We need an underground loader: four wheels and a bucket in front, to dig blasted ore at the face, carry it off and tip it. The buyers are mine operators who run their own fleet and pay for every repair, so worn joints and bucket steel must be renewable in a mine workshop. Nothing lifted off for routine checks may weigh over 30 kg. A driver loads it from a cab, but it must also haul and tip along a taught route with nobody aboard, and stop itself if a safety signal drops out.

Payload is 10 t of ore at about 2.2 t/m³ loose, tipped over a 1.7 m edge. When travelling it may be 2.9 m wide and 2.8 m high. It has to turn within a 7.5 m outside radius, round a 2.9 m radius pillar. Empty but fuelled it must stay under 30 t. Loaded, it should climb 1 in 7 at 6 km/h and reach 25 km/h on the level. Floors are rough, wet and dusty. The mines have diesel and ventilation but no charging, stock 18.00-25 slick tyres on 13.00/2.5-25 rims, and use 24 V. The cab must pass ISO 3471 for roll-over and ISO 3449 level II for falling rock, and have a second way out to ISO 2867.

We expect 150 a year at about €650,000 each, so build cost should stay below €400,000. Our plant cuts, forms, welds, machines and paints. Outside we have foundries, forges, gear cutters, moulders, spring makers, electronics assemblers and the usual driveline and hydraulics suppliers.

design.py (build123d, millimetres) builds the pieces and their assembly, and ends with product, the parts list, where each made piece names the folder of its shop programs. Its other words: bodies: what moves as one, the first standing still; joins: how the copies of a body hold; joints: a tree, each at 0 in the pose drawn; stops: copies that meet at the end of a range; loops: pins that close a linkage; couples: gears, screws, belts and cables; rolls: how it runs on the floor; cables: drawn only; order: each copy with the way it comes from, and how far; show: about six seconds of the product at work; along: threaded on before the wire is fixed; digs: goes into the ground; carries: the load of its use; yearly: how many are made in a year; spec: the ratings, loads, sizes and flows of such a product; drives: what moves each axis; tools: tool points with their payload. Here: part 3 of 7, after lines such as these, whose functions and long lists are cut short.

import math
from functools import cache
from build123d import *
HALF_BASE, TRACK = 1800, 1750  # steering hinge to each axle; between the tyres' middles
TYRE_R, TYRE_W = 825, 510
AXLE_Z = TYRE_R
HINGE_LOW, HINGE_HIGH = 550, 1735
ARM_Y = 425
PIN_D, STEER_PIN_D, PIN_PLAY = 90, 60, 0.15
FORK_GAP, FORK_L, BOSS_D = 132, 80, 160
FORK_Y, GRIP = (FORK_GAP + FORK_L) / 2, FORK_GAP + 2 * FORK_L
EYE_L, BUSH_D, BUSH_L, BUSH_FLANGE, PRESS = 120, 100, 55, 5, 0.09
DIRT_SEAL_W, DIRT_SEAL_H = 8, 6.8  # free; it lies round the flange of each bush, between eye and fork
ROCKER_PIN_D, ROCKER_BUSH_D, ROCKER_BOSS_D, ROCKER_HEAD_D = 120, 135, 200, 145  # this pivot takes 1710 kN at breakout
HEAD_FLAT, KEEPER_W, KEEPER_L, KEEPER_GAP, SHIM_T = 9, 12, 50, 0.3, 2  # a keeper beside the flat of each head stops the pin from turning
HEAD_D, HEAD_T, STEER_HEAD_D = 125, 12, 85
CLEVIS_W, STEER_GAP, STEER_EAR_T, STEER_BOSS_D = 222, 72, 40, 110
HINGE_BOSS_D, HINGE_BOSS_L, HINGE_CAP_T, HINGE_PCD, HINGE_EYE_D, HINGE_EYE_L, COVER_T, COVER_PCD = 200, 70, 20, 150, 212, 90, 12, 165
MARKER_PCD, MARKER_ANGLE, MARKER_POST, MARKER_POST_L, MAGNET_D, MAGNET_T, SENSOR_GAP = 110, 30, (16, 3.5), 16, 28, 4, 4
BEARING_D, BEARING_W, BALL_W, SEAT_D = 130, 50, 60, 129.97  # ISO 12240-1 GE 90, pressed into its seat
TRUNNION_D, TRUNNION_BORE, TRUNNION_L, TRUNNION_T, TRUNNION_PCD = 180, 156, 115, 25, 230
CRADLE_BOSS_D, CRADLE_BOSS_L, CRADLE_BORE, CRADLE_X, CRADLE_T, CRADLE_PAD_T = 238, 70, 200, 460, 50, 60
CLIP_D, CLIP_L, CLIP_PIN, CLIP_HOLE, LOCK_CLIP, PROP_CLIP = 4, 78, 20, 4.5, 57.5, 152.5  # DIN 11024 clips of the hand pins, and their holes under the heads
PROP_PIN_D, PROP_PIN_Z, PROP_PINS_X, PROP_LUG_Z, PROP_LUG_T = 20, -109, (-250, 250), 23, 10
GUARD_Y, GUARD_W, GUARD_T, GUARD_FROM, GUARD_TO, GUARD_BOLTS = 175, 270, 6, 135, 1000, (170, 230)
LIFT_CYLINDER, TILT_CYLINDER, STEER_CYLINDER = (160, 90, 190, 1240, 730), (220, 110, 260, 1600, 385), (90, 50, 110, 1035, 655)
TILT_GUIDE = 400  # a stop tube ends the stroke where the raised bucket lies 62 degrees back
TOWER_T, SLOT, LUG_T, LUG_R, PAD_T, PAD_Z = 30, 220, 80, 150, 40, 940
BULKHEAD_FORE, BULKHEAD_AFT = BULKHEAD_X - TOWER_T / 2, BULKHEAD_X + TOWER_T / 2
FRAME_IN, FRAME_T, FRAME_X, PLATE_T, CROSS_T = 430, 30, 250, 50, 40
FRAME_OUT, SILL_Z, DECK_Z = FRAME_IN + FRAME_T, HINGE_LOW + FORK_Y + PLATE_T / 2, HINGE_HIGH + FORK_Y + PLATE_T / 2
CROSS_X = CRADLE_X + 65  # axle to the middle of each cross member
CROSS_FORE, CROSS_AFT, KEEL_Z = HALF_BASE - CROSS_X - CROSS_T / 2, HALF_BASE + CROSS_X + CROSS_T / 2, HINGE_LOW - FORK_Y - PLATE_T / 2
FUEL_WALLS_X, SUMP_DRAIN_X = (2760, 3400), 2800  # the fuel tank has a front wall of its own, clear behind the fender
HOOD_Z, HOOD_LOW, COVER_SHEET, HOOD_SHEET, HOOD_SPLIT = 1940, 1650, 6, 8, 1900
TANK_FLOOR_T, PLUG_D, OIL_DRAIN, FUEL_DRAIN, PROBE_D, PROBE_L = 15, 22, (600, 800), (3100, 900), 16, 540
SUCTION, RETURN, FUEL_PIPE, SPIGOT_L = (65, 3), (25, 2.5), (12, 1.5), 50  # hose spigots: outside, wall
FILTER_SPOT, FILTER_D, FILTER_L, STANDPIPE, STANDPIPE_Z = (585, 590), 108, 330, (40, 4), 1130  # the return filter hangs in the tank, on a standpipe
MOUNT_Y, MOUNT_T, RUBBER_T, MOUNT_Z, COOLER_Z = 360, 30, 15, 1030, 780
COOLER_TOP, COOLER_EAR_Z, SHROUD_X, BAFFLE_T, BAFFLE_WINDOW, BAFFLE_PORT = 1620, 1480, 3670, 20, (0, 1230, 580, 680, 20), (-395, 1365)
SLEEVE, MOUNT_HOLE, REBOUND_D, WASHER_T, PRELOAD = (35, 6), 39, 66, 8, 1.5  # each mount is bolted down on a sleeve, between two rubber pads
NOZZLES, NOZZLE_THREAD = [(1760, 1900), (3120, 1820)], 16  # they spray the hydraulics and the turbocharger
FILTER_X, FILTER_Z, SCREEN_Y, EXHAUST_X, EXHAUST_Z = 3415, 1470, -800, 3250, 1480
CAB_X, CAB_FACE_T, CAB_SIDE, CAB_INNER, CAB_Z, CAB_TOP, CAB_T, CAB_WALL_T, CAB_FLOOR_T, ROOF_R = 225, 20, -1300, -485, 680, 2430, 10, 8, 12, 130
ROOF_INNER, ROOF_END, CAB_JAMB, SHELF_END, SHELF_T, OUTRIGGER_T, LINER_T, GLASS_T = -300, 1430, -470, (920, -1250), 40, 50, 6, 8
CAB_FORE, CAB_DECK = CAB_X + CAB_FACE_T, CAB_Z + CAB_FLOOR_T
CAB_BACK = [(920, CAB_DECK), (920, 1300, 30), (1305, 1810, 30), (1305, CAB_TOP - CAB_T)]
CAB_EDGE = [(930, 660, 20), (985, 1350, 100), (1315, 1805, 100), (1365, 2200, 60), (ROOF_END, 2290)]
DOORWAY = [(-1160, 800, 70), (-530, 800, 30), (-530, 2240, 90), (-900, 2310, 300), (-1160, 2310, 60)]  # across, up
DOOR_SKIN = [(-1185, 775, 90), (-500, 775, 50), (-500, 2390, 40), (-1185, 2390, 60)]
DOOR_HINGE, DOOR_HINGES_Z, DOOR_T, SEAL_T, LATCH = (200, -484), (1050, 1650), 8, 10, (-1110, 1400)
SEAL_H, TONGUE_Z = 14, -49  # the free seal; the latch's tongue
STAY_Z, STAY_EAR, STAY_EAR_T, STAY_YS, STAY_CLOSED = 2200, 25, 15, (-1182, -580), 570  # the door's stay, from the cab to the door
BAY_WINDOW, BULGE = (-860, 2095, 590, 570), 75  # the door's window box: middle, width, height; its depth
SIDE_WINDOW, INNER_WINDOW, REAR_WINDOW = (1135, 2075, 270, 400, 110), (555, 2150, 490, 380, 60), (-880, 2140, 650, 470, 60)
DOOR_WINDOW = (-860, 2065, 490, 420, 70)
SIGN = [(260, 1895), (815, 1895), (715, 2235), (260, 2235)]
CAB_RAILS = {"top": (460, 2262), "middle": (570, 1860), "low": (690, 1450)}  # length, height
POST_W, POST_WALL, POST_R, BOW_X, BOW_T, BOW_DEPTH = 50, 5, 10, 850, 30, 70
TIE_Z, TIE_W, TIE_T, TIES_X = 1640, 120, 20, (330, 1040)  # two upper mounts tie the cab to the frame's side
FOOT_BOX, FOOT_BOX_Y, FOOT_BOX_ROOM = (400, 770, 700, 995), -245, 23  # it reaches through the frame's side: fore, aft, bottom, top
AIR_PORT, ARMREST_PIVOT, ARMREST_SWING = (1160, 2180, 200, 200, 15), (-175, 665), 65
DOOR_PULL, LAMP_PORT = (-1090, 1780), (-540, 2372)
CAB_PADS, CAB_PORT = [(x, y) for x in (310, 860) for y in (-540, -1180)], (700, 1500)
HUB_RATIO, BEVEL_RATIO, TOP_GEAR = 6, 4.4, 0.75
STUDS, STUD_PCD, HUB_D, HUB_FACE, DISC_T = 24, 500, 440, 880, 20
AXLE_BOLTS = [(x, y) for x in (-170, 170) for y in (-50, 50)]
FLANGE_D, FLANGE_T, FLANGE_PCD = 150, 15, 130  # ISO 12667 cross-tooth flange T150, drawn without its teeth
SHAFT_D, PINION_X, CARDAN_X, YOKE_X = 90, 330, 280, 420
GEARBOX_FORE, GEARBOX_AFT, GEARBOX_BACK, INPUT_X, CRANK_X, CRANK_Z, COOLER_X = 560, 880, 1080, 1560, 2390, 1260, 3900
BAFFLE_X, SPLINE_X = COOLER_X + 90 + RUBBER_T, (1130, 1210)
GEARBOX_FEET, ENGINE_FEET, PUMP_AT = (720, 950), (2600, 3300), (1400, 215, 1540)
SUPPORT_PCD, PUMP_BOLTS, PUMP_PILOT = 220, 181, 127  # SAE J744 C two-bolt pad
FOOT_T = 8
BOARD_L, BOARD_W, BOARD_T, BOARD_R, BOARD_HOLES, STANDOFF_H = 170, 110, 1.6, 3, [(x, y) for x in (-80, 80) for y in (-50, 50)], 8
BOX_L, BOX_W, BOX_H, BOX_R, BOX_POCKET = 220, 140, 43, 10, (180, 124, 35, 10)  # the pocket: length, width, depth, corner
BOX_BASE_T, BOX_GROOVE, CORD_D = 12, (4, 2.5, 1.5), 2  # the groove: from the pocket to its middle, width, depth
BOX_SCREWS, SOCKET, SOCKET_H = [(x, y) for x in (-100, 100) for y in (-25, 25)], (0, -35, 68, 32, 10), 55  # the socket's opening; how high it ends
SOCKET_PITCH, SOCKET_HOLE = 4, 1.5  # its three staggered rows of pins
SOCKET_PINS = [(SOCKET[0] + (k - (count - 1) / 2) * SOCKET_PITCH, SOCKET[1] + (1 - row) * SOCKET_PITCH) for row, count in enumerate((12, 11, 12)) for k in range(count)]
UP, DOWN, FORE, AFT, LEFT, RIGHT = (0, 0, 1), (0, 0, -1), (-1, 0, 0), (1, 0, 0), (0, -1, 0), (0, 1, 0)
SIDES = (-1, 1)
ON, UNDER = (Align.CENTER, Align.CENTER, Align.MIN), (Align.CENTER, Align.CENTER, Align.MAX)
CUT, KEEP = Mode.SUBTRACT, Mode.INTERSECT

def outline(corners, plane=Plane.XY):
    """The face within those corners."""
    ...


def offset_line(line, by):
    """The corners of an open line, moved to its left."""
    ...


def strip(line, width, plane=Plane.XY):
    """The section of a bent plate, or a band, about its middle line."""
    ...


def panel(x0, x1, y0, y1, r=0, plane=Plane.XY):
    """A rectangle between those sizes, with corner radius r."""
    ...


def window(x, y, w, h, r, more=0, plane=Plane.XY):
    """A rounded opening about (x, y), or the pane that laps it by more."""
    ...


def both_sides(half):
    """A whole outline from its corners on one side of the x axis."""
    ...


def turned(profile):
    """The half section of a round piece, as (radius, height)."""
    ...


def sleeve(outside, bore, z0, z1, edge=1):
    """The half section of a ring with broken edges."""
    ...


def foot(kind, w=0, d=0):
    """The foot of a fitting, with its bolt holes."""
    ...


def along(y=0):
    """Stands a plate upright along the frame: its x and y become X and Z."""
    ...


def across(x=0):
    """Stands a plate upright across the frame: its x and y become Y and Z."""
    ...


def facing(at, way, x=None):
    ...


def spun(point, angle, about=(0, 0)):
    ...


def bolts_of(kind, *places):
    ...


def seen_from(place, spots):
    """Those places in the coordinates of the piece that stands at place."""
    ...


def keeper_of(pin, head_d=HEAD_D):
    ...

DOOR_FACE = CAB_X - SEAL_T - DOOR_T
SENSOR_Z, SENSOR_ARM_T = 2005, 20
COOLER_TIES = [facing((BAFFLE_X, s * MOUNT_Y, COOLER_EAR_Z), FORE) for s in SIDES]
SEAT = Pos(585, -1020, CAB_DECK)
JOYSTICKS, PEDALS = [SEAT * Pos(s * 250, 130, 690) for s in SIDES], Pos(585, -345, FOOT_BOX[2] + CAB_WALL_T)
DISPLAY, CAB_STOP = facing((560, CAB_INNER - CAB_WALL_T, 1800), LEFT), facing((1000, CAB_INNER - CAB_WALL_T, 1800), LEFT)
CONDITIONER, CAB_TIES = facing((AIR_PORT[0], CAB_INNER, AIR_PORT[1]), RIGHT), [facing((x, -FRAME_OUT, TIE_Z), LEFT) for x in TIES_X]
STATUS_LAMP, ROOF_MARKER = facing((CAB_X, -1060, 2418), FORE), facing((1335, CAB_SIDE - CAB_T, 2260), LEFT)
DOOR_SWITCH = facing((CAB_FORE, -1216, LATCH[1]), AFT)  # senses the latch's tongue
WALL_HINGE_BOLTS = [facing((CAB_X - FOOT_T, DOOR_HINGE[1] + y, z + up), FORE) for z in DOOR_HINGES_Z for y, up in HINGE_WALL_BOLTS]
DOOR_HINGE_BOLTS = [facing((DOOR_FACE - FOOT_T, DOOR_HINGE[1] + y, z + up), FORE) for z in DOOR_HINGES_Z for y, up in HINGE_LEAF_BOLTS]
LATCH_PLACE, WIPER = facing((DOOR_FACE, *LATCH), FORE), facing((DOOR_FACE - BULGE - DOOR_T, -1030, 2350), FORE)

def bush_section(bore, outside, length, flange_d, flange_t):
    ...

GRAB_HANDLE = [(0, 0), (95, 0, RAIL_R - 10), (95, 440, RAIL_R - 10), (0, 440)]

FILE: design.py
def make_cab_shelf():
    with BuildPart() as part:
        extrude(outline([(FRAME_X, -FRAME_OUT), (FRAME_X, SHELF_END[1], 40), (*SHELF_END, 40), (SHELF_END[0], -FRAME_OUT)]), -SHELF_T)
        with Locations(*CAB_PADS):
            Hole(20 / 2)
    return part.part


def make_outrigger():
    """Props the shelf from the lowest hinge plate, clear of the steering cylinder at full lock."""
    with BuildPart() as part:
        top = CAB_Z - RUBBER_T - SHELF_T
        extrude(outline([(-FRAME_OUT, KEEL_Z), (-FRAME_OUT, KEEL_Z + PLATE_T), (-FRAME_OUT - 30, HINGE_LOW - 40, 40), (-FRAME_OUT - 30, top), (-1200, top), (-1200, top - 20), (-900, KEEL_Z, 60)]), -OUTRIGGER_T)
    return part.part


# ================================================================ cab
def make_cab_shell():
    with BuildPart() as part:
        y, z, wall = CAB_SIDE + CAB_T / 2, CAB_TOP - CAB_T / 2, Plane.XZ.offset(-CAB_SIDE)
        extrude(strip([(y, 605), (y, z, ROOF_R - CAB_T / 2), (ROOF_INNER, z)], CAB_T, Plane.YZ.offset(CAB_FORE)), ROOF_END - CAB_FORE)
        extrude(outline([(CAB_FORE, 700), (CAB_FORE, 500), (ROOF_END, 500), *CAB_EDGE[::-1], (620, 608, 900), (320, 620, 40)], wall), 30, both=True, mode=CUT)
        extrude(window(*SIDE_WINDOW, plane=wall), 30, both=True, mode=CUT)
        with Locations(ROOF_MARKER):
            Hole(14 / 2, 30)
    return part.part


def make_cab_front():
    with BuildPart() as part:
        extrude(outline([(CAB_SIDE + 40, CAB_Z), (CAB_JAMB, CAB_Z), (CAB_JAMB, 2290, 30), (ROOF_INNER, 2360, 20), (ROOF_INNER, CAB_TOP + 10, 10),
                         (CAB_SIDE - 10, CAB_TOP + 10, ROOF_R + 10), (CAB_SIDE - 10, 760, 60)]), CAB_FACE_T / 2, both=True)
        extrude(outline(DOORWAY), CAB_FACE_T, both=True, mode=CUT)
        with Locations(*seen_from(across(CAB_X + CAB_FACE_T / 2), bolts_of("marker", STATUS_LAMP) + bolts_of("door switch", DOOR_SWITCH) + WALL_HINGE_BOLTS)):
            Hole(8 / 2, 30)
        with Locations(LAMP_PORT):  # the status lamp's lead
            Hole(16 / 2)
    return part.part


def make_cab_back():
    with BuildPart() as part:
        y, top, end = CAB_SIDE + CAB_T, CAB_TOP - CAB_T, Plane.YZ.offset(CAB_BACK[2][0])
        extrude(strip(CAB_BACK, CAB_WALL_T, Plane.XZ.offset(-y)), y - CAB_INNER + CAB_WALL_T)
        extrude(outline([(y - 10, 2250), (y, 2250), (y, top, ROOF_R - CAB_T), (y + 200, top), (y + 200, top + 10), (y - 10, top + 10)], end), 20, both=True, mode=CUT)
        extrude(window(*REAR_WINDOW, plane=end), 20, both=True, mode=CUT)
        with Locations(facing((CAB_BACK[2][0], -1245, ROOF_MARKER.position.Z), AFT)):
            Hole(14 / 2, 20)
    return part.part


def make_cab_inner_wall():
    with BuildPart() as part:
        extrude(outline([(CAB_FORE, CAB_DECK), *offset_line(CAB_BACK, -CAB_WALL_T / 2 - 8), (CAB_FORE, CAB_TOP - CAB_T)]), CAB_WALL_T / 2, both=True)
        extrude(window(*INNER_WINDOW), CAB_WALL_T, both=True, mode=CUT)
        fore, aft, bottom, top = FOOT_BOX
        for opening in (window(*AIR_PORT), panel(fore + CAB_WALL_T, aft - CAB_WALL_T, bottom + CAB_WALL_T, top - CAB_WALL_T, 6)):
            extrude(opening, CAB_WALL_T, both=True, mode=CUT)
        with Locations(*[(x, TIE_Z) for x in TIES_X]):
            Hole(MOUNT_HOLE / 2)
        with Locations(CAB_PORT):  # harness
            Hole(100 / 2)
        with Locations(*seen_from(along(CAB_INNER - CAB_WALL_T / 2), bolts_of("display", DISPLAY) + bolts_of("stop", CAB_STOP) + bolts_of("conditioner", CONDITIONER))):
            Hole(8 / 2)
    return part.part


def make_cab_floor():
    with BuildPart() as part:
        extrude(panel(CAB_FORE, CAB_BACK[0][0] + 12, CAB_SIDE + CAB_T, CAB_INNER), CAB_FLOOR_T)
        with Locations(*CAB_PADS):
            Hole(MOUNT_HOLE / 2)
        with Locations(*seen_from(Pos(0, 0, CAB_Z), bolts_of("seat", SEAT))):
            Hole(8 / 2)
    return part.part


def make_cab_post():
    """Roll-over post along the outer wall"""
    with BuildPart() as part:
        with BuildSketch():
            RectangleRounded(POST_W, POST_W, POST_R)
            RectangleRounded(POST_W - 2 * POST_WALL, POST_W - 2 * POST_WALL, POST_R - POST_WALL, mode=CUT)
        extrude(amount=CAB_TOP - ROOF_R - CAB_DECK)
    return part.part


def make_roof_bow():
    """Closes the ring of floor, rear post, roof and inner wall, down to the tie"""
    with BuildPart() as part:
        outer, inner, top, low = CAB_SIDE + CAB_T, CAB_INNER - CAB_WALL_T, CAB_TOP - CAB_T, TIE_Z + TIE_W / 2
        extrude(outline([(outer, CAB_TOP - ROOF_R), (outer + POST_W, CAB_TOP - ROOF_R), (outer + POST_W + 30, top - BOW_DEPTH, 40), (inner - BOW_DEPTH, top - BOW_DEPTH, 50),
                         (inner - BOW_DEPTH, low + 100, 100), (inner - TIE_T, low), (inner, low), (inner, top), (outer, top)]), BOW_T / 2, both=True)
        extrude(outline([(outer, low), (inner, low), (inner, top), (outer, top, ROOF_R - CAB_T)]), BOW_T, both=True, mode=KEEP)
    return part.part


def make_cab_tie():
    """Leads the two upper mounts into the front plate, the bow and the back wall"""
    with BuildPart() as part:
        extrude(outline([(CAB_FORE, CAB_DECK), *offset_line(CAB_BACK, CAB_WALL_T / 2), (CAB_FORE, CAB_TOP)]), TIE_T)
        extrude(panel(CAB_FORE, ROOF_END, TIE_Z - TIE_W / 2, TIE_Z + TIE_W / 2), TIE_T, mode=KEEP)
        with Locations(*[(x, TIE_Z) for x in TIES_X]):
            Hole(MOUNT_HOLE / 2)
    return part.part


FOOT_BOX_LINE = [(CAB_INNER, FOOT_BOX[2] + CAB_WALL_T / 2), (FOOT_BOX_Y - CAB_WALL_T / 2, FOOT_BOX[2] + CAB_WALL_T / 2, 18),
                 (FOOT_BOX_Y - CAB_WALL_T / 2, FOOT_BOX[3] - CAB_WALL_T / 2, 18), (CAB_INNER, FOOT_BOX[3] - CAB_WALL_T / 2)]


def make_foot_box():
    with BuildPart() as part:
        extrude(strip(FOOT_BOX_LINE, CAB_WALL_T, Plane.YZ.offset(FOOT_BOX[0] + CAB_WALL_T)), FOOT_BOX[1] - FOOT_BOX[0] - 2 * CAB_WALL_T, dir=AFT)
        with Locations(*bolts_of("pedals", PEDALS)):
            Hole(8 / 2, 28)
    return part.part


def make_foot_box_side():
    with BuildPart() as part:
        extrude(outline(offset_line(FOOT_BOX_LINE, -CAB_WALL_T / 2)), CAB_WALL_T)
    return part.part


def make_window_guard():
    with BuildPart() as part:
        extrude(outline([(990, 1420), (1020, 1398), *CAB_EDGE[2:4], (1400, 2250), (1400, 2295), (815, 2295, 80)]), CAB_T / 2, both=True)
        extrude(window(*SIDE_WINDOW), CAB_T, both=True, mode=CUT)
        with Locations(*seen_from(along(CAB_SIDE - CAB_T / 2), bolts_of("marker", ROOF_MARKER))):
            Hole(8 / 2)
        with Locations((ROOF_MARKER.position.X, ROOF_MARKER.position.Z)):
            Hole(14 / 2)
    return part.part


def flat_bar(length, thickness):
    with BuildPart() as part:
        Box(length, 40, thickness, align=(Align.MIN, Align.CENTER, Align.MIN))
    return part.part


def make_window_bar():
    return flat_bar(430, 20)


def make_top_rail():
    return flat_bar(CAB_RAILS["top"][0], 10)


def make_middle_rail():
    return flat_bar(CAB_RAILS["middle"][0], 10)


def make_low_rail():
    return flat_bar(CAB_RAILS["low"][0], 10)


def make_sign_plate():
    with BuildPart() as part:
        extrude(outline(SIGN), 3)
    return part.part


def make_wall_liner():
    with BuildPart() as part:
        fore, aft, _, top = FOOT_BOX
        low, high = CAB_DECK + 10, TIE_Z - TIE_W / 2 - 10
        extrude(outline([(CAB_FORE + 10, low), (fore, low), (fore, top, 10), (aft, top, 10), (aft, low), (900, low), (900, 1305), (1100, high), (CAB_FORE + 10, high)]), LINER_T)
        with Locations(CAB_PORT):
            Hole(100 / 2)
    return part.part


def make_window_liner():
    with BuildPart() as part:
        extrude(panel(CAB_FORE + 10, BOW_X - BOW_T / 2 - 5, 1900, 2395, 20), LINER_T)
        extrude(window(*INNER_WINDOW), LINER_T, mode=CUT)
    return part.part


def make_back_liner():
    with BuildPart() as part:
        extrude(window(0, 0, 590, 570, 20), LINER_T)
    return part.part


def make_door_skin():
    with BuildPart() as part:
        extrude(outline(DOOR_SKIN), DOOR_T)
        extrude(window(*DOOR_WINDOW), DOOR_T, mode=CUT)
        with Locations(LATCH):
            Hole(32 / 2)
        with Locations(*seen_from(across(DOOR_FACE), bolts_of("latch", LATCH_PLACE) + DOOR_HINGE_BOLTS)):
            Hole(8 / 2)
    return part.part


def make_window_box():
    """Half of the bay that the door's window stands on."""
    with BuildPart() as part:
        w, h = BAY_WINDOW[2] / 2 - 3, BAY_WINDOW[3] / 2 - 3
        extrude(strip([(-w, 0), (-w, h, 50), (w, h, 50), (w, 0)], COVER_SHEET), BULGE / 2, both=True)
    return part.part


def make_window_frame():
    with BuildPart() as part:
        extrude(window(*BAY_WINDOW, 53), DOOR_T)
        extrude(window(*DOOR_WINDOW), DOOR_T, mode=CUT)
        with Locations(*seen_from(across(DOOR_FACE - BULGE - DOOR_T), bolts_of("wiper", WIPER))):
            Hole(8 / 2)
        with Locations((WIPER.position.Y, WIPER.position.Z)):
            Hole(14 / 2)
    return part.part


def make_door_liner():
    with BuildPart() as part:
        extrude(panel(-1145, -545, 820, 2225, 70), SEAL_T)
        extrude(window(DOOR_WINDOW[0], DOOR_WINDOW[1] + 100, DOOR_WINDOW[2], DOOR_WINDOW[3] + 200, 60), SEAL_T, mode=CUT)
        extrude(window(LATCH[0] - 30, LATCH[1], 130, 180, 20), SEAL_T, mode=CUT)
        extrude(window(STAY_YS[1], STAY_Z, 120, 120, 20), SEAL_T, mode=CUT)
        extrude(window(DOOR_PULL[0] + GRAB_HANDLE[3][1] / 2, DOOR_PULL[1], GRAB_HANDLE[3][1] + 40, 40, 18), SEAL_T, mode=CUT)
    return part.part


# ================================================================ valve driver
def make_driver_board():
    with BuildPart() as part:
        extrude(window(0, 0, BOARD_L, BOARD_W, BOARD_R), BOARD_T)
        with Locations(*BOARD_HOLES):
            Hole(3.2 / 2)
        with Locations(*SOCKET_PINS):
            Hole(SOCKET_HOLE / 2)
    return part.part


def make_driver_base():
    with BuildPart() as part:
        extrude(foot("driver box", d=BOX_W), BOX_BASE_T)
        with Locations(*[(*hole, BOX_BASE_T) for hole in BOARD_HOLES]):
            Hole(3 / 2, 10)  # blind, inside the seal
        with Locations(*BOX_SCREWS):
            Hole(5 / 2)
    return part.part


def make_driver_cover():
    with BuildPart() as part:
        length, width, depth, corner = BOX_POCKET
        extrude(window(0, 0, BOX_L, BOX_W, BOX_R), BOX_H)
        extrude(window(0, 0, length, width, corner), depth, mode=CUT)
        middle, wide, deep = BOX_GROOVE
        extrude(window(0, 0, length, width, corner, middle + wide / 2) - window(0, 0, length, width, corner, middle - wide / 2), deep, mode=CUT)
        with Locations(*BOX_SCREWS):
            Hole(5.5 / 2)
        extrude(window(*SOCKET), BOX_H, mode=CUT)
    return part.part


def make_latch_tongue():
    """Its long end is the handle inside the cab."""
    with BuildPart() as part:
        extrude(outline([((0, -75), 14), ((0, 0), 16), ((0, 130), 13), ((0, 0), 16)]), COVER_SHEET)
        Box(10.2, 10.2, 2 * COVER_SHEET, mode=CUT)
    return part.part


def make_latch_keeper():
    """The tongue rides up its ramp and draws the door onto its seal"""
    with BuildPart() as part:
        land = DOOR_FACE - TONGUE_Z - COVER_SHEET - 0.1
        extrude(outline([(CAB_X + 2, -30), (land, -30), (land, 15), (CAB_FORE - 1, 80), (CAB_X + 2, 80)]), CAB_WALL_T)
    return part.part


def make_stay_ear():
    with BuildPart() as part:
        extrude(outline([(-STAY_EAR, -18), ((0, 0), 15), (-STAY_EAR, 18)]), -STAY_EAR_T)
        Hole(8 / 2)
    return part.part

# ================================================================ bought: fasteners
@cache
def make_bolt(d, length):
    """ISO 4017."""
    flats, head = {8: (13, 5.3), 10: (16, 6.4), 12: (18, 7.5), 16: (24, 10), 20: (30, 12.5), 24: (36, 15)}[d]
    with BuildPart() as part:
        with BuildSketch():
            RegularPolygon(flats / 2, 6, major_radius=False)
        extrude(amount=head)
        Cylinder(d / 2, length, align=UNDER)
    return part.part


@cache
def make_socket_screw(d, length):
    """ISO 4762."""
    head, key = {3: (5.5, 2.5), 5: (8.5, 4)}[d]
    with BuildPart() as part:
        Cylinder(head / 2, d, align=ON)
        Cylinder(d / 2, length, align=UNDER)
        with BuildSketch(Plane.XY.offset(d)):
            RegularPolygon(key / 2, 6, major_radius=False)
        extrude(amount=-d / 2, mode=CUT)
    return part.part


def hexagon(flats, z=0):
    return outline([spun((flats / math.sqrt(3), 0), 60 * k) for k in range(6)], Plane.XY.offset(z))


def make_shim():
    with BuildPart() as part:
        Cylinder(110 / 2, SHIM_T, align=ON)
        Hole(PIN_D / 2 + 0.1)
    return part.part


def grooved_bush(bore, outside, flange_d):
    """Its flange is the thrust washer. Six grooves lead the grease from the room between two bushes to a ring groove."""
    with BuildPart() as part:
        revolve(bush_section(bore, outside, BUSH_L, flange_d, BUSH_FLANGE), Axis.Z)
        with Locations((0, 0, -12)):
            Cylinder(bore / 2 + 1.2, 4, mode=CUT)
            with PolarLocations(bore / 2, 6):
                Box(2, 4, BUSH_L, align=UNDER, mode=CUT)
    return part.part


def make_bush():
    return grooved_bush(PIN_D, BUSH_D, HEAD_D)


def make_rocker_bush():
    return grooved_bush(ROCKER_PIN_D, ROCKER_BUSH_D, ROCKER_HEAD_D)


def make_dirt_seal(flange_d):
    """Its lip is bent back by the fork's face, and lets old grease out."""
    with BuildPart() as part:
        a, b = flange_d / 2, flange_d / 2 + DIRT_SEAL_W
        revolve(turned([(a, 0), (b - 2, 0), (b - 2, 3), (b, DIRT_SEAL_H), (b - 2, DIRT_SEAL_H), (a + 2, 4.5), (a, 4.5)]), Axis.Z)
    return part.part


def make_prop_pin():
    with BuildPart() as part:
        r, length = PROP_PIN_D / 2 - 0.1, PROP_CLIP + 7.5
        revolve(turned([(0, -length), (r - 2, -length), (r, 4 - length), (r, 0), (15, 0), (15, 5), (0, 5)]), Axis.Z)
        with Locations(facing((0, 0, -PROP_CLIP), AFT)):
            Hole(CLIP_HOLE / 2)
    return part.part


def make_spring_clip():
    """Its straight leg passes through the pin, and its bent one springs round it."""
    grip, loop, bend, y = (CLIP_PIN + CLIP_D) / 2 + 0.05, 2.4 * CLIP_D, 2 * CLIP_D, 3.2 * CLIP_D  # the bends beside the pin have their centres at (-x, y) and (x, y)
    x = math.sqrt((grip + bend) ** 2 - y**2)
    back = -x - math.sqrt((bend + loop) ** 2 - (y - loop) ** 2)
    f, g, tip = loop / (loop + bend), grip / (grip + bend), CLIP_L + back - loop - CLIP_D / 2
    with BuildPart() as part:
        with BuildLine() as wire:
            leg = Line((tip, 0), (back, 0))
            for end in ((back - f * (x + back), loop + f * (y - loop)), (-g * x, g * y), (g * x, g * y), (x + 0.77 * bend, y - 0.64 * bend)):
                leg = TangentArc(leg @ 1, end, tangent=leg % 1)
        with BuildSketch(Plane.YZ.offset(tip)):
            Circle(CLIP_D / 2)
        sweep(path=wire.line)
    return part.part


def make_drain_plug():
    with BuildPart() as part:
        revolve(turned([(0, -14), (PLUG_D / 2, -14), (PLUG_D / 2, 0), (13.5, 0), (13.5, 4), (0, 4)]), Axis.Z)
        extrude(hexagon(10, 4), -7.5, mode=CUT)
    return part.part


def make_trunnion_bush():
    with BuildPart() as part:
        revolve(bush_section(TRUNNION_D, CRADLE_BORE, CRADLE_BOSS_L - 5, CRADLE_BOSS_D - 8, CROSS_X - CROSS_T / 2 - CRADLE_X - CRADLE_BOSS_L / 2 - 1), Axis.Z)
    return part.part


def make_grommet(hole, grip, cable=0):
    """Open, or closed tight round one cable."""
    with BuildPart() as part:
        r = hole / 2 - 0.2
        bore = cable / 2 or r - 4
        revolve(turned([(bore, -grip), (r, -grip), (r, 0), (r + 8, 0), (r + 8, 4), (bore, 4, 3)]), Axis.Z)
    return part.part


def make_cooler_seal():
    """At its free height; the cooler squeezes it against the baffle."""
    with BuildPart() as part:
        extrude(window(*BAFFLE_WINDOW, more=20) - window(*BAFFLE_WINDOW), -RUBBER_T - 6)
    return part.part


def make_box_seal():
    with BuildPart() as part:
        length, width, _, corner = BOX_POCKET
        path = window(0, 0, length, width, corner, BOX_GROOVE[0], Plane.XY.offset(BOX_GROOVE[2] - CORD_D / 2)).outer_wire()
        with BuildSketch(Plane(path @ 0, z_dir=path % 0)):
            Circle(CORD_D / 2)
        sweep(path=path)
    return part.part


def make_door_seal():
    """At its free height; the shut door squeezes it to SEAL_T."""
    with BuildPart() as part:
        opening = outline(DOORWAY).outer_wire()
        extrude(Face(opening.offset_2d(19), [opening.offset_2d(7)]), SEAL_H, dir=UP)
    return part.part


def make_wheel_nut():
    with BuildPart() as part:
        Cylinder(22, 6, align=ON)
        extrude(hexagon(32), 26)
        Hole(22 / 2)
    return part.part


def make_grease_nipple():
    with BuildPart() as part:
        extrude(hexagon(22), 6)
        revolve(turned([(0, -10), (8, -10), (8, 0), (4, 0), (4, 8), (8, 9), (8, 12), (0, 12)]), Axis.Z)
    return part.part


def make_standoff():
    with BuildPart() as part:
        extrude(hexagon(5.5), STANDOFF_H)
        Cylinder(3 / 2, 6, align=UNDER)
        with Locations((0, 0, STANDOFF_H)):
            Hole(3 / 2, 6)
    return part.part


def make_driver_socket():
    """Stands on the board. Its flange seals under the cover, and the harness plugs in from outside."""
    with BuildPart() as part:
        board = STANDOFF_H + BOARD_T
        extrude(window(*SOCKET, more=-0.4, plane=Plane.XY.offset(board)), SOCKET_H - board)
        extrude(window(*SOCKET, more=6, plane=Plane.XY.offset(BOX_POCKET[2])), -5)
        extrude(window(*SOCKET, more=-3, plane=Plane.XY.offset(SOCKET_H)), -4, mode=CUT)
    return part.part


def make_bearing_outer():
    with BuildPart() as part:
        Cylinder(BEARING_D / 2, BEARING_W)
        Sphere(115.2 / 2, mode=CUT)
    return part.part


def make_bearing_inner():
    with BuildPart() as part:
        Sphere(115 / 2)
        Cylinder(BEARING_D / 2, BALL_W, mode=KEEP)
        Hole(PIN_D / 2)
    return part.part


# ================================================================ bought: cylinders, each along its x from its pin
def rod_of(d, x0, x1, y=0, z=0):
    """A round bar along x."""
    return Solid.make_cylinder(d / 2, x1 - x0, Plane((x0, y, z), x_dir=RIGHT, z_dir=AFT))


def block(x0, x1, y0, y1, z0, z1, r=0):
    return Solid.extrude(panel(x0, x1, y0, y1, r, Plane.XY.offset(z0)), (0, 0, z1 - z0))


def barrel_of(sizes, pin, gap, guide=0):
    bore, rod, outside, closed, stroke = sizes
    start, room = 1.5 * pin, 1.5 * pin + 25
    swept = room + 0.4 * bore + stroke
    gland = swept + guide
    with BuildPart() as part:
        extrude(outline([((0, 0), pin), (start, -0.35 * outside), (start, 0.35 * outside)]), gap / 2 - 1, both=True)
        add([rod_of(outside, start, gland + 0.45 * bore), rod_of(outside + 8, gland, gland + 0.3 * bore)])
        add(rod_of(20, start + 110, gland - 20, outside / 2 + 16))  # feed pipe to the rod side
        add([block(x - 22, x + 22, outside / 2 - 12, outside / 2 + 32, -22, 22, 6) for x in (start + 45, start + 110, gland - 25)])
        add([rod_of(bore, room, swept), rod_of(rod + 0.2, swept, closed)], mode=CUT)
        Hole(pin / 2)
    return part.part


def piston_rod(sizes, pin, start):
    bore, rod, outside, closed, stroke = sizes
    end = closed - 1.5 * pin - 25
    return [rod_of(rod, start, end), rod_of(bore - 0.2, end - 0.4 * bore, end)]


def make_lift_barrel():
    return barrel_of(LIFT_CYLINDER, PIN_D, FORK_GAP)


def make_tilt_barrel():
    return barrel_of(TILT_CYLINDER, PIN_D, FORK_GAP, TILT_GUIDE)


def make_steering_barrel():
    return barrel_of(STEER_CYLINDER, STEER_PIN_D, STEER_GAP)


def make_lift_rod():
    with BuildPart() as part:
        extrude(outline([((0, 0), 85), (205, -60, 15), (205, 60, 15)]), CLEVIS_W / 2, both=True)
        add(block(-100, 160, -100, 100, -FORK_GAP / 2, FORK_GAP / 2), mode=CUT)
        add(piston_rod(LIFT_CYLINDER, PIN_D, 200))
        with Locations(keeper_of(Pos(0, 0, CLEVIS_W / 2))):
            Box(KEEPER_L, KEEPER_W, KEEPER_W)
        Hole(PIN_D / 2)
    return part.part


def make_tilt_rod():
    with BuildPart() as part:
        add(piston_rod(TILT_CYLINDER, PIN_D, 215))
    return part.part


def make_tilt_rod_eye():
    """With the lug for the guard."""
    with BuildPart() as part:
        extrude(outline([((0, 0), 95), (215, -62), (215, 100), (260, 130), (260, GUARD_Y), (125, GUARD_Y, 30), (20, 110)]), FORK_GAP / 2 - 1, both=True)
        Hole(PIN_D / 2)
        with Locations(*[facing((x, GUARD_Y, 0), RIGHT) for x in GUARD_BOLTS]):
            Hole(12 / 2, 32)
    return part.part


def make_steering_rod():
    with BuildPart() as part:
        extrude(outline([((0, 0), 55), (120, -32), (120, 32)]), STEER_GAP / 2 - 1, both=True)
        add(piston_rod(STEER_CYLINDER, STEER_PIN_D, 110))
        Hole(STEER_PIN_D / 2)
    return part.part


# ================================================================ bought: wheels and axles; round parts stand on the axle's middle, z outward
def make_tyre():
    with BuildPart() as part:
        r, w = TYRE_R, TYRE_W / 2
        outer = [(317.5, 165), (381, 165), (386, 214), (470, w - 3, 120), (660, w, 300), (690, w - 4), (696, w), (706, w - 6), (752, w - 11), (758, w - 7), (768, w - 14),
                 (786, w - 17), (792, w - 14), (r, w - 36, 30)]
        inner = [(300, 115), (400, 120, 60), (490, 205, 100), (r - 105, 200, 110)]
        revolve(turned(both_sides(outer)), Axis.Z)
        revolve(turned(both_sides(inner)), Axis.Z, mode=CUT)
    return part.part


def make_rim():
    """Five-piece rim 13.00/2.5-25: base with its disc, two side rings, bead band and lock ring."""
    with BuildPart() as part:
        z = HUB_FACE - TRACK / 2
        half = [(317.5, 165), (381, 165), (381, 215, 14), (360, 215, 6), (354, 198), (334, 198), (334, 222, 4), (320, 222), (320, 212), (312, 212), (312, 218), (303, 218)]
        revolve(turned([*half, (303, z + 60), (274, z + DISC_T + 12), (274, z + DISC_T), (HUB_D / 2 + 0.3, z + DISC_T), (HUB_D / 2 + 0.3, z), (303, z),
                        *[(c[0], -c[1], *c[2:]) for c in half[::-1]]]), Axis.Z)
        with PolarLocations(STUD_PCD / 2, STUDS):
            Hole(24 / 2)
    return part.part


def make_axle_housing():
    with BuildPart() as part:
        top = PAD_Z - AXLE_Z
        revolve(outline([(0, -200), (150, -200), (230, -110, 60), (230, 110, 60), (150, 200), (0, 200)]), Axis.Y)
        extrude(window(0, 0, 220, 220, 40, plane=Plane.XZ), 570, both=True)
        revolve(outline([(150, 0), (300, 0), (300, 75), (270, 90), (150, 150)]), Axis.X)
        add([block(-230, 230, s * ARM_Y - 95, s * ARM_Y + 95, top - 40, top, 25) for s in SIDES])
        revolve(outline([(0, -570), (75, -570), (75, -230), (35.2, -230), (35.2, -175), (130, -175), (205, -95), (205, 95), (130, 175), (35.2, 175), (35.2, 230), (75, 230),
                         (75, 570), (0, 570)]), Axis.Y, mode=CUT)
        add(rod_of(70.4, 150, 310), mode=CUT)
        with Locations(*[(x, s * ARM_Y + y) for x, y in AXLE_BOLTS for s in SIDES]):
            Cylinder(26 / 2, top, align=ON, mode=CUT)
    return part.part


def make_spindle():
    """Hollow spindle with the brake's housing and the seat of the face seal."""
    with BuildPart() as part:
        revolve(turned([(42, 570), (200, 570), (240, 605), (240, 770, 15), (135.3, 770), (135.3, 750), (220, 750), (220, 620), (75, 620), (75, 975), (42, 975)]), Axis.Z)
    return part.part


def make_brake_pack():
    """Springs, release piston and five wet discs."""
    with BuildPart() as part:
        revolve(sleeve(440, 271, 650, 750), Axis.Z)
        for k in range(5):
            revolve(sleeve(410, 260, 686 + 12 * k, 689 + 12 * k, 0.5), Axis.Z, mode=CUT)
        with Locations((0, 0, 620)), PolarLocations(180, 12):
            Cylinder(20, 30, align=ON)
    return part.part


def make_hub():
    """With its studs, and the planet carrier as its cover."""
    with BuildPart() as part:
        r = HUB_D / 2
        revolve(turned([(112.5, 650), (135, 650), (135, 780), (230, 830), (285, 850), (285, HUB_FACE), (r, HUB_FACE), (r, 1085, 15), (168, 1085), (165, 1092), (85, 1092), (82, 1086),
                        (45, 1086), (42, 1098), (0, 1098), (0, 1068), (200, 1068), (200, 935), (112.5, 935)]), Axis.Z)
        with Locations((0, 0, HUB_FACE)), PolarLocations(STUD_PCD / 2, STUDS):
            Cylinder(22 / 2, 54, align=ON)
        with Locations((0, 0, 1068)), PolarLocations(105, 3):
            Cylinder(25, 83, align=UNDER)
        with Locations((0, 0, 1092)), PolarLocations(125, 2, 70):  # oil plugs
            Cylinder(12, 5, align=ON)
        for k in range(8):  # the cover's bolts
            extrude(hexagon(18, 1085).moved(Pos(*spun((188, 0), 45 * k + 22.5))), 7)
    return part.part


def make_bearing_cone():
    with BuildPart() as part:
        revolve(turned([(75, 0), (104, 0), (104, 2), (92, 48), (75, 48)]), Axis.Z)
    return part.part


def make_bearing_cup():
    with BuildPart() as part:
        revolve(turned([(101.6, 12), (112.5, 12), (112.5, 48), (92.2, 48)]), Axis.Z)
    return part.part


def make_ring_gear():
    with BuildPart() as part:
        revolve(turned([(75, 940), (192, 940), (192, 1062), (175, 1062), (175, 975), (75, 975)]), Axis.Z)
    return part.part


def make_planet():
    with BuildPart() as part:
        revolve(sleeve(139.4, 50, 990, 1060, 2), Axis.Z)
    return part.part


def make_differential():
    """Crown wheel and case, with both half shafts, whose ends are the sun gears."""
    with BuildPart() as part:
        tooth = 1 / BEVEL_RATIO
        revolve(outline([(0, -1060), (35, -1060), (35, -170), (70, -170), (110, -80), (180, -80), (180, -180 * tooth - 0.5), (125, -125 * tooth - 0.5), (110, -45), (110, 80),
                         (70, 170), (35, 170), (35, 1060), (0, 1060)]), Axis.Y)
    return part.part


def companion_flange(place):
    """A drive flange behind the face at place, with four tapped holes."""
    with BuildPart() as part:
        with Locations(place):
            Cylinder(FLANGE_D / 2, FLANGE_T, align=UNDER)
            with PolarLocations(FLANGE_PCD / 2, 4, 45):
                Hole(12 / 2, FLANGE_T)
    return part.part


def shaft_flange(place):
    """A drive flange behind the face at place, with four bolt holes."""
    with BuildPart() as part:
        with Locations(place):
            Cylinder(FLANGE_D / 2, FLANGE_T, align=UNDER)
            with PolarLocations(FLANGE_PCD / 2, 4, 45):
                Hole(13 / 2, FLANGE_T)
    return part.part


def make_pinion():
    with BuildPart() as part:
        revolve(outline([(125, 0), (PINION_X, 0), (PINION_X, 35), (180, 35), (180, 180 / BEVEL_RATIO), (125, 125 / BEVEL_RATIO)]), Axis.X)
        add(companion_flange(facing((PINION_X, 0, 0), AFT)))
    return part.part


# ================================================================ bought: shafts, transmission, engine
def cardan_between(x0, x1):
    """A straight shaft with a flange at x0 and a universal joint near each end."""
    return [rod_of(70, x0, x1), rod_of(SHAFT_D, x0 + 110, x1 - 110), shaft_flange(facing((x0, 0, 0), FORE)), *(rod_of(112, x - 35, x + 35) for x in (x0 + 105, x1 - 105))]


def make_front_shaft():
    with BuildPart() as part:
        add([*cardan_between(PINION_X - HALF_BASE, BULKHEAD_FORE - 10), rod_of(70, BULKHEAD_FORE - 10, -YOKE_X), companion_flange(facing((-YOKE_X, 0, 0), AFT))])
    return part.part


def make_support_bearing():
    with BuildPart() as part:
        revolve(turned([(35.1, -30), (80, -30), (80, 0), (130, 0), (130, FLANGE_T), (75, FLANGE_T), (60, 50), (35.1, 50)]), Axis.Z)
        with PolarLocations(SUPPORT_PCD / 2, 4, 45):
            Hole(13 / 2)
    return part.part


def make_rear_shaft():
    """The half with the splined sleeve. The shaft parts at its spline, and both universal joints lie outside the trunnion."""
    with BuildPart() as part:
        add([shaft_flange(facing((GEARBOX_AFT, 0, 0), FORE)), rod_of(70, GEARBOX_AFT, GEARBOX_AFT + 70), rod_of(104, GEARBOX_AFT + 60, GEARBOX_AFT + 120),
             rod_of(SHAFT_D, GEARBOX_AFT + 120, SPLINE_X[1])])
        extrude(hexagon(56.2).moved(across(SPLINE_X[0] - 100)), 200, mode=CUT)
    return part.part


def make_rear_shaft_end():
    with BuildPart() as part:
        end = HALF_BASE - PINION_X
        add([shaft_flange(facing((end, 0, 0), AFT)), rod_of(70, end - 130, end), rod_of(104, end - 98, end - 50)])
        extrude(hexagon(56).moved(across(SPLINE_X[0])), end - 130 - SPLINE_X[0])
    return part.part


def make_engine_shaft():
    with BuildPart() as part:
        add([*cardan_between(INPUT_X, CRANK_X), shaft_flange(facing((CRANK_X, 0, 0), AFT))])
    return part.part


def yoke(length, d):
    """A fork about the origin with its pin along z, on a stem along x."""
    with BuildPart() as part:
        extrude(outline([((0, 0), 26), (62, -24), (62, 24)]), 58, both=True)
        Box(140, 80, 84, mode=CUT)
        add([rod_of(128, 60, 74), rod_of(d, 74, length)])
        Hole(30.2 / 2)
    return part.part


def make_front_yoke():
    with BuildPart() as part:
        add([yoke(YOKE_X - CARDAN_X, 70), shaft_flange(facing((YOKE_X - CARDAN_X, 0, 0), AFT))])
    return part.part


def make_rear_yoke():
    with BuildPart() as part:
        add([yoke(GEARBOX_FORE - CARDAN_X, 70), shaft_flange(facing((GEARBOX_FORE - CARDAN_X, 0, 0), AFT))])
    return part.part


def make_cardan_cross():
    with BuildPart() as part:
        Box(36, 50, 50)
        for turn in (0, 90):
            Cylinder(30 / 2, 116, rotation=(turn, 0, 0))
            Cylinder(38 / 2, 83.6, rotation=(turn, 0, 0))
    return part.part


def make_slip_tube():
    with BuildPart() as part:
        add(yoke(420, SHAFT_D))
        extrude(hexagon(56.2).moved(across(90)), 340, mode=CUT)
    return part.part


def make_slip_shaft():
    with BuildPart() as part:
        add(yoke(90, 70))
        extrude(hexagon(56).moved(across(90)), 320)
    return part.part


def make_transmission():
    with BuildPart() as part:
        fore, drop, aft, plane = GEARBOX_FORE + 50, GEARBOX_AFT - 50, GEARBOX_BACK, Plane.YZ.offset
        extrude(outline([((0, AXLE_Z), 138), ((0, CRANK_Z), 320)], plane(fore)), drop - fore)  # drop box
        add(rod_of(630, drop, aft, 0, CRANK_Z))
        add([rod_of(380, aft, INPUT_X - 130, 0, CRANK_Z), rod_of(220, aft, INPUT_X - 50, 0, CRANK_Z)])  # converter
        add([block(fore + 40, aft - 60, -150, 150, 1540, 1700, 20), block(aft - 10, PUMP_AT[0], 60, PUMP_AT[1] + 115, 1350, PUMP_AT[2] + 90, 20)])  # shift valves, pump drive
        add([block(x - 60, x + 60, -410, 410, MOUNT_Z + RUBBER_T, MOUNT_Z + RUBBER_T + MOUNT_T, 20) for x in GEARBOX_FEET])
        extrude(outline([((0, AXLE_Z), 128), ((0, CRANK_Z), 312)], plane(fore + 25)), drop - fore - 50, mode=CUT)
        add(rod_of(600, drop - 25, aft - 25, 0, CRANK_Z), mode=CUT)
        add([rod_of(70.4, GEARBOX_FORE, INPUT_X, 0, z) for z in (AXLE_Z, CRANK_Z)], mode=CUT)
        add(rod_of(72, fore, fore + 20, 0, CRANK_Z))
        with Locations(*[(x, s * MOUNT_Y, MOUNT_Z + RUBBER_T) for x in GEARBOX_FEET for s in SIDES]):
            Cylinder(MOUNT_HOLE / 2, MOUNT_T, align=ON, mode=CUT)
        with Locations(facing(PUMP_AT, AFT)):
            Hole(PUMP_PILOT / 2 + 0.1, 14)
            Hole(32 / 2, 60)
            with GridLocations(PUMP_BOLTS, 0, 2, 1):
                Hole(16 / 2, 32)
    return part.part


def make_transmission_output():
    with BuildPart() as part:
        add([rod_of(70, GEARBOX_FORE, GEARBOX_AFT), rod_of(250, 680, 760)])
        add([companion_flange(facing((GEARBOX_FORE, 0, 0), FORE)), companion_flange(facing((GEARBOX_AFT, 0, 0), AFT))])
    return part.part


def make_transmission_input():
    with BuildPart() as part:
        add([rod_of(70, 631, INPUT_X), rod_of(619, 680, 760), rod_of(300, 790, 1054), companion_flange(facing((INPUT_X, 0, 0), AFT))])  # gear, clutch drums
    return part.part


def make_engine():
    with BuildPart() as part:
        z, fore, aft = CRANK_Z, CRANK_X + 150, 3480
        add([rod_of(500, CRANK_X + 30, fore, 0, z), block(fore, aft, -200, 200, z - 160, z + 360, 30), block(fore + 60, aft - 60, -170, 170, z - 430, z - 160, 50)])  # housing, block, sump
        add([block(fore + 10, aft - 90, -170, 170, z + 360, z + 470, 20), block(fore + 30, aft - 160, -125, 125, z + 470, z + 545, 40)])  # head, rocker cover
        add([rod_of(80, fore + 170, aft - 130, 195, z + 400), rod_of(210, 2950, 3040, 290, EXHAUST_Z + 40), rod_of(190, 3080, 3170, 290, EXHAUST_Z + 40),
             rod_of(100, 3000, EXHAUST_X + 50, 290, EXHAUST_Z + 20)])  # manifold, turbocharger
        add([rod_of(170, 3020, 3230, -270, z + 20), rod_of(130, fore + 130, fore + 420, -255, z - 70), block(2750, 3150, -250, -190, z + 170, z + 330, 10)])  # alternator, starter, controller
        with Locations(facing((EXHAUST_X, 300, EXHAUST_Z), RIGHT)):
            Cylinder(45, 90, align=ON)
        with Locations(facing((FILTER_X, -190, FILTER_Z), LEFT)):
            Cylinder(55, 150, align=ON)
        with Locations((2800, 245, z - 40), (2920, 245, z - 40)):  # oil and fuel filters
            Cylinder(55, 220)
        extrude(hexagon(32, z - 430).moved(Pos(SUMP_DRAIN_X, 0)), -12)  # drain plug
        add([block(x - 60, x + 60, -410, 410, MOUNT_Z + RUBBER_T, z - 160 + 10, 20) for x in ENGINE_FEET])
        add([block(x - 70, x + 70, s * 280, s * 420, MOUNT_Z + RUBBER_T + MOUNT_T, z - 140) for x in ENGINE_FEET for s in SIDES], mode=CUT)
        add([rod_of(80.4, CRANK_X, aft, 0, z), rod_of(440, CRANK_X + 50, CRANK_X + 120, 0, z)], mode=CUT)
        with Locations(*[(x, s * MOUNT_Y, MOUNT_Z + RUBBER_T) for x in ENGINE_FEET for s in SIDES]):
            Cylinder(MOUNT_HOLE / 2, MOUNT_T, align=ON, mode=CUT)
    return part.part


def make_crankshaft():
    """With flywheel, damper and fan."""
    with BuildPart() as part:
        add([rod_of(80, CRANK_X, 3700), rod_of(420, CRANK_X + 51, CRANK_X + 119), rod_of(260, 3500, 3550), rod_of(200, 3640, 3720), companion_flange(facing((CRANK_X, 0, 0), FORE))])
        with Locations(*[Pos(3680, 0, 0) * Rot(45 * k, 0, 0) * Pos(0, 0, 190) * Rot(0, 0, 30) for k in range(8)]):
            Box(6, 110, 210)
    return part.part


def make_cooler():
    """On two feet and two upper ears. Two thirds of the fan's blades run in its shroud."""
    with BuildPart() as part:
        z, back = COOLER_Z + RUBBER_T, BAFFLE_X - RUBBER_T
        add([block(COOLER_X - 90, back, -325, 325, z, COOLER_TOP, 10), block(COOLER_X - 60, COOLER_X + 60, -410, 410, z, z + MOUNT_T, 20), rod_of(640, SHROUD_X, COOLER_X - 85, 0, CRANK_Z)])
        add([block(back - MOUNT_T, back, s * 300, s * 410, COOLER_EAR_Z - 50, COOLER_EAR_Z + 50) for s in SIDES])
        add(rod_of(620, SHROUD_X, COOLER_X - 90, 0, CRANK_Z), mode=CUT)  # fan shroud
        add([block(COOLER_X - 95, COOLER_X + 95, 50 * k - 10, 50 * k + 10, z + 110, 1520) for k in range(-5, 6)], mode=CUT)  # air ways
        with Locations(*[(COOLER_X, s * MOUNT_Y, z) for s in SIDES], *[tie * Pos(0, 0, RUBBER_T) for tie in COOLER_TIES]):
            Cylinder(MOUNT_HOLE / 2, MOUNT_T, align=ON, mode=CUT)
    return part.part


def make_pump():
    with BuildPart() as part:
        extrude(outline([((-PUMP_BOLTS / 2, 0), 17), ((0, 0), 74), ((PUMP_BOLTS / 2, 0), 17), ((0, 0), 74)]), FLANGE_T + 1)
        revolve(turned([(0, -56), (15.8, -56), (15.8, -12), (PUMP_PILOT / 2, -12), (PUMP_PILOT / 2, 310), (0, 310)]), Axis.Z)  # splined shaft, pilot, body
        add([block(-72, 72, -75, 75, z, z + 100, 25) for z in (70, 195)])
        with GridLocations(PUMP_BOLTS, 0, 2, 1):
            Hole(17.5 / 2)
    return part.part


# ================================================================ bought: fittings, each on its foot
def make_work_lamp():
    with BuildPart() as part:
        extrude(foot("lamp", d=50), FOOT_T)
        add([block(-20, 20, -20, 20, FOOT_T, 45, 5), Solid.extrude(window(0, 88, 100, 96, 14, plane=Plane.YZ.offset(-35)), (70, 0, 0))])
        add([block(20, 36, y - 3, y + 3, 55, 120) for y in (-30, -15, 15, 30)], mode=CUT)  # cooling fins
    return part.part


def make_lamp_lens():
    with BuildPart() as part:
        extrude(window(0, 88, 88, 84, 10, plane=Plane.YZ.offset(-40)), 5)
    return part.part


def make_tail_lamp():
    with BuildPart() as part:
        extrude(foot("lamp", d=60), FOOT_T)
        add(block(-38, 38, -48, 48, FOOT_T, 55, 12))
    return part.part


def make_warning_horn():
    """Sounds from the joystick's button, in reverse, and before every driverless start"""
    with BuildPart() as part:
        extrude(foot("horn", d=90), FOOT_T)
        revolve(turned([(0, FOOT_T), (44, FOOT_T), (44, 65), (40, 65), (12, 30), (0, 30)]), Axis.Z)
    return part.part


def make_camera():
    with BuildPart() as part:
        extrude(foot("camera", w=40), FOOT_T)
        add([block(-25, 25, -24, 24, FOOT_T, 62, 6), rod_of(36, -45, -25, 0, 38)])
    return part.part


def make_scanner():
    with BuildPart() as part:
        extrude(foot("scanner", d=100), FOOT_T)
        revolve(turned([(0, 0), (50, 0), (50, 75), (42, 80), (47, 125), (50, 125), (50, 140, 6), (0, 140)]), Axis.Z)
    return part.part


def make_marker_lamp():
    with BuildPart() as part:
        extrude(foot("marker", d=52), FOOT_T)
        add(block(-27, 27, -26, 26, FOOT_T, 36, 5))
    return part.part


def make_status_lamp():
    with BuildPart() as part:
        extrude(foot("marker", d=44), FOOT_T)
        revolve(turned([(0, 0), (24, 0), (24, 50, 20), (0, 50)]), Axis.Z)
    return part.part


def make_reflector():
    with BuildPart() as part:
        extrude(window(40, 0, 80, 40, 3), 4)
    return part.part


def make_antenna():
    with BuildPart() as part:
        extrude(foot("antenna", d=40), FOOT_T)
        revolve(turned([(0, 0), (18, 0), (18, 90), (12, 110), (10, 580, 8), (0, 580)]), Axis.Z)
    return part.part


def make_stop_button():
    with BuildPart() as part:
        extrude(foot("stop", d=76), FOOT_T)
        add(block(-38, 38, -38, 38, FOOT_T, 62, 8))
        revolve(turned([(0, 62), (14, 62), (14, 78), (20, 78), (20, 92, 6), (0, 92)]), Axis.Z)
    return part.part


def make_angle_sensor():
    with BuildPart() as part:
        extrude(foot("sensor", w=50), FOOT_T)
        Cylinder(22, SENSOR_Z - HINGE_HIGH - GRIP / 2 - HINGE_CAP_T - MARKER_POST_L - MAGNET_T - SENSOR_GAP, align=ON)
    return part.part


def make_angle_magnet():
    with BuildPart() as part:
        Cylinder(MAGNET_D / 2, MAGNET_T, align=ON)
    return part.part


def make_oil_filter():
    """Its element lifts out under the cap. The hose on its inlet is reached through the tank's cleaning cover."""
    with BuildPart() as part:
        extrude(foot("oil filter"), FOOT_T)
        revolve(turned([(0, -FILTER_L), (FILTER_D / 2, -FILTER_L), (FILTER_D / 2, 0), (62, 0), (62, 35, 10), (0, 35)]), Axis.Z)
        extrude(hexagon(32, 35), 12)
        with Locations((0, 0, -FILTER_L)):
            Cylinder(STANDPIPE[0] / 2, 40, align=UNDER)
    return part.part


def make_level_sender():
    with BuildPart() as part:
        extrude(foot("sender", d=60), FOOT_T)
        revolve(turned([(0, -PROBE_L), (PROBE_D / 2, -PROBE_L), (PROBE_D / 2, 0), (24, 0), (24, 40, 5), (0, 40)]), Axis.Z)
    return part.part


def make_fuel_valve():
    """Flanged on the tank's outlet; its spring shuts it."""
    with BuildPart() as part:
        extrude(foot("fuel valve", d=50), FOOT_T)
        add(block(-20, 20, -22, 22, FOOT_T, SPIGOT_L, 3))
        with Locations(facing((0, 22, 30), RIGHT)):
            Cylinder(18, 50, align=ON)  # coil
    return part.part


def make_fire_unit():
    """Cylinder, bracket and release valve."""
    with BuildPart() as part:
        extrude(foot("fire unit"), FOOT_T)
        revolve(outline([(-270, 0), (230, 0), (230, 95, 40), (-210, 95, 60), (-210, 25), (-270, 25)], Plane.XY.offset(145)), Axis((0, 0, 145), AFT))
        add([block(x - 15, x + 15, -50, 50, FOOT_T, 100) for x in (-90, 90)] + [rod_of(196, x - 15, x + 15, 0, 145) for x in (-90, 90)])
    return part.part


def make_fire_nozzle():
    with BuildPart() as part:
        extrude(hexagon(22), 14)
        revolve(turned([(0, -45), (6, -45), (6, -FRAME_T), (NOZZLE_THREAD / 2, -FRAME_T), (NOZZLE_THREAD / 2, 0), (7, 0), (7, 30), (0, 30)]), Axis.Z)
    return part.part


def make_power_fuses():
    with BuildPart() as part:
        extrude(foot("power fuses", d=90), FOOT_T)
        add(block(-50, 50, -42, 42, FOOT_T, 50, 6))
    return part.part


def make_safety_radio():
    with BuildPart() as part:
        extrude(foot("radio", d=90), FOOT_T)
        add(block(-40, 40, -45, 45, FOOT_T, 40, 8))
        revolve(turned([(0, 40), (7, 40), (5, 70, 4), (0, 70)]), Axis.Z)  # stub antenna, below the scanner's plane
    return part.part


def make_air_conditioner():
    """Hangs outside on the cab's inner wall, and blows through it."""
    with BuildPart() as part:
        extrude(foot("conditioner"), FOOT_T)
        add(block(-135, 480, -150, 150, FOOT_T, 280, 20))
        extrude(window(0, 0, *AIR_PORT[2:], more=-2), -25)
        add([block(-85, 85, y - 7, y + 7, -25, -10) for y in range(-75, 76, 30)], mode=CUT)  # louvres into the cab
        add([block(x - 8, x + 8, -120, 120, 270, 280) for x in range(-90, 451, 36)], mode=CUT)  # grille of the filter and the condenser
    return part.part


def make_battery_fuse():
    with BuildPart() as part:
        Cylinder(17, 18, align=ON)
        add(block(-15, 15, -15, 15, 18, 45, 3))
        Hole(20 / 2, 19)
    return part.part


def make_stay_stud():
    with BuildPart() as part:
        revolve(turned([(0, -13), (4, -13), (4, -2.8), (3.1, -2.8), (3.1, 0), (5, 0), (5, 10), (8, 10), (8, 17), (0, 17)]), Axis.Z)
        extrude(hexagon(5, 17), -4.2, mode=CUT)
    return part.part


def stay_end(bars):
    with BuildPart() as part:
        with Locations((0, 0, 5)):
            Cylinder(11, 9.8)
        add([rod_of(d, x0, x1, 0, 5) for d, x0, x1 in bars])
        Hole(10.1 / 2)
    return part.part


def make_stay_barrel():
    with BuildPart() as part:
        add(stay_end([(9, 8, 40), (22, 40, 480)]))
        add(rod_of(10.2, 280, 480, 0, 5), mode=CUT)
    return part.part


def make_stay_rod():
    return stay_end([(9, 8, 25), (10, 25, 290)])


def make_grease_divider():
    with BuildPart() as part:
        extrude(foot("divider", d=90), FOOT_T)
        add([block(x - 13, x + 13, -45, 45, FOOT_T, 50, 3) for x in (-28, 0, 28)])
    return part.part


def make_extinguisher():
    with BuildPart() as part:
        revolve(outline([(-205, 0), (205, 0), (205, 78, 25), (-170, 78, 60), (-205, 25)], Plane.XY.offset(137)), Axis((0, 0, 137), AFT))
    return part.part


def make_extinguisher_bracket():
    """With the straps, the valve and the hose."""
    with BuildPart() as part:
        extrude(foot("extinguisher"), FOOT_T)
        add([block(x - 15, x + 15, -50, 50, FOOT_T, 100) for x in (-90, 110)] + [rod_of(164, x - 15, x + 15, 0, 137) for x in (-90, 110)])
        add([rod_of(46, -270, -205, 0, 137), block(-275, -235, -105, 25, 140, 195, 8), rod_of(24, -250, 150, -91, 160),
             block(-262, -160, -12, 12, 218, 226), block(-262, -245, -12, 12, 190, 220)])
        add(make_extinguisher(), mode=CUT)
    return part.part
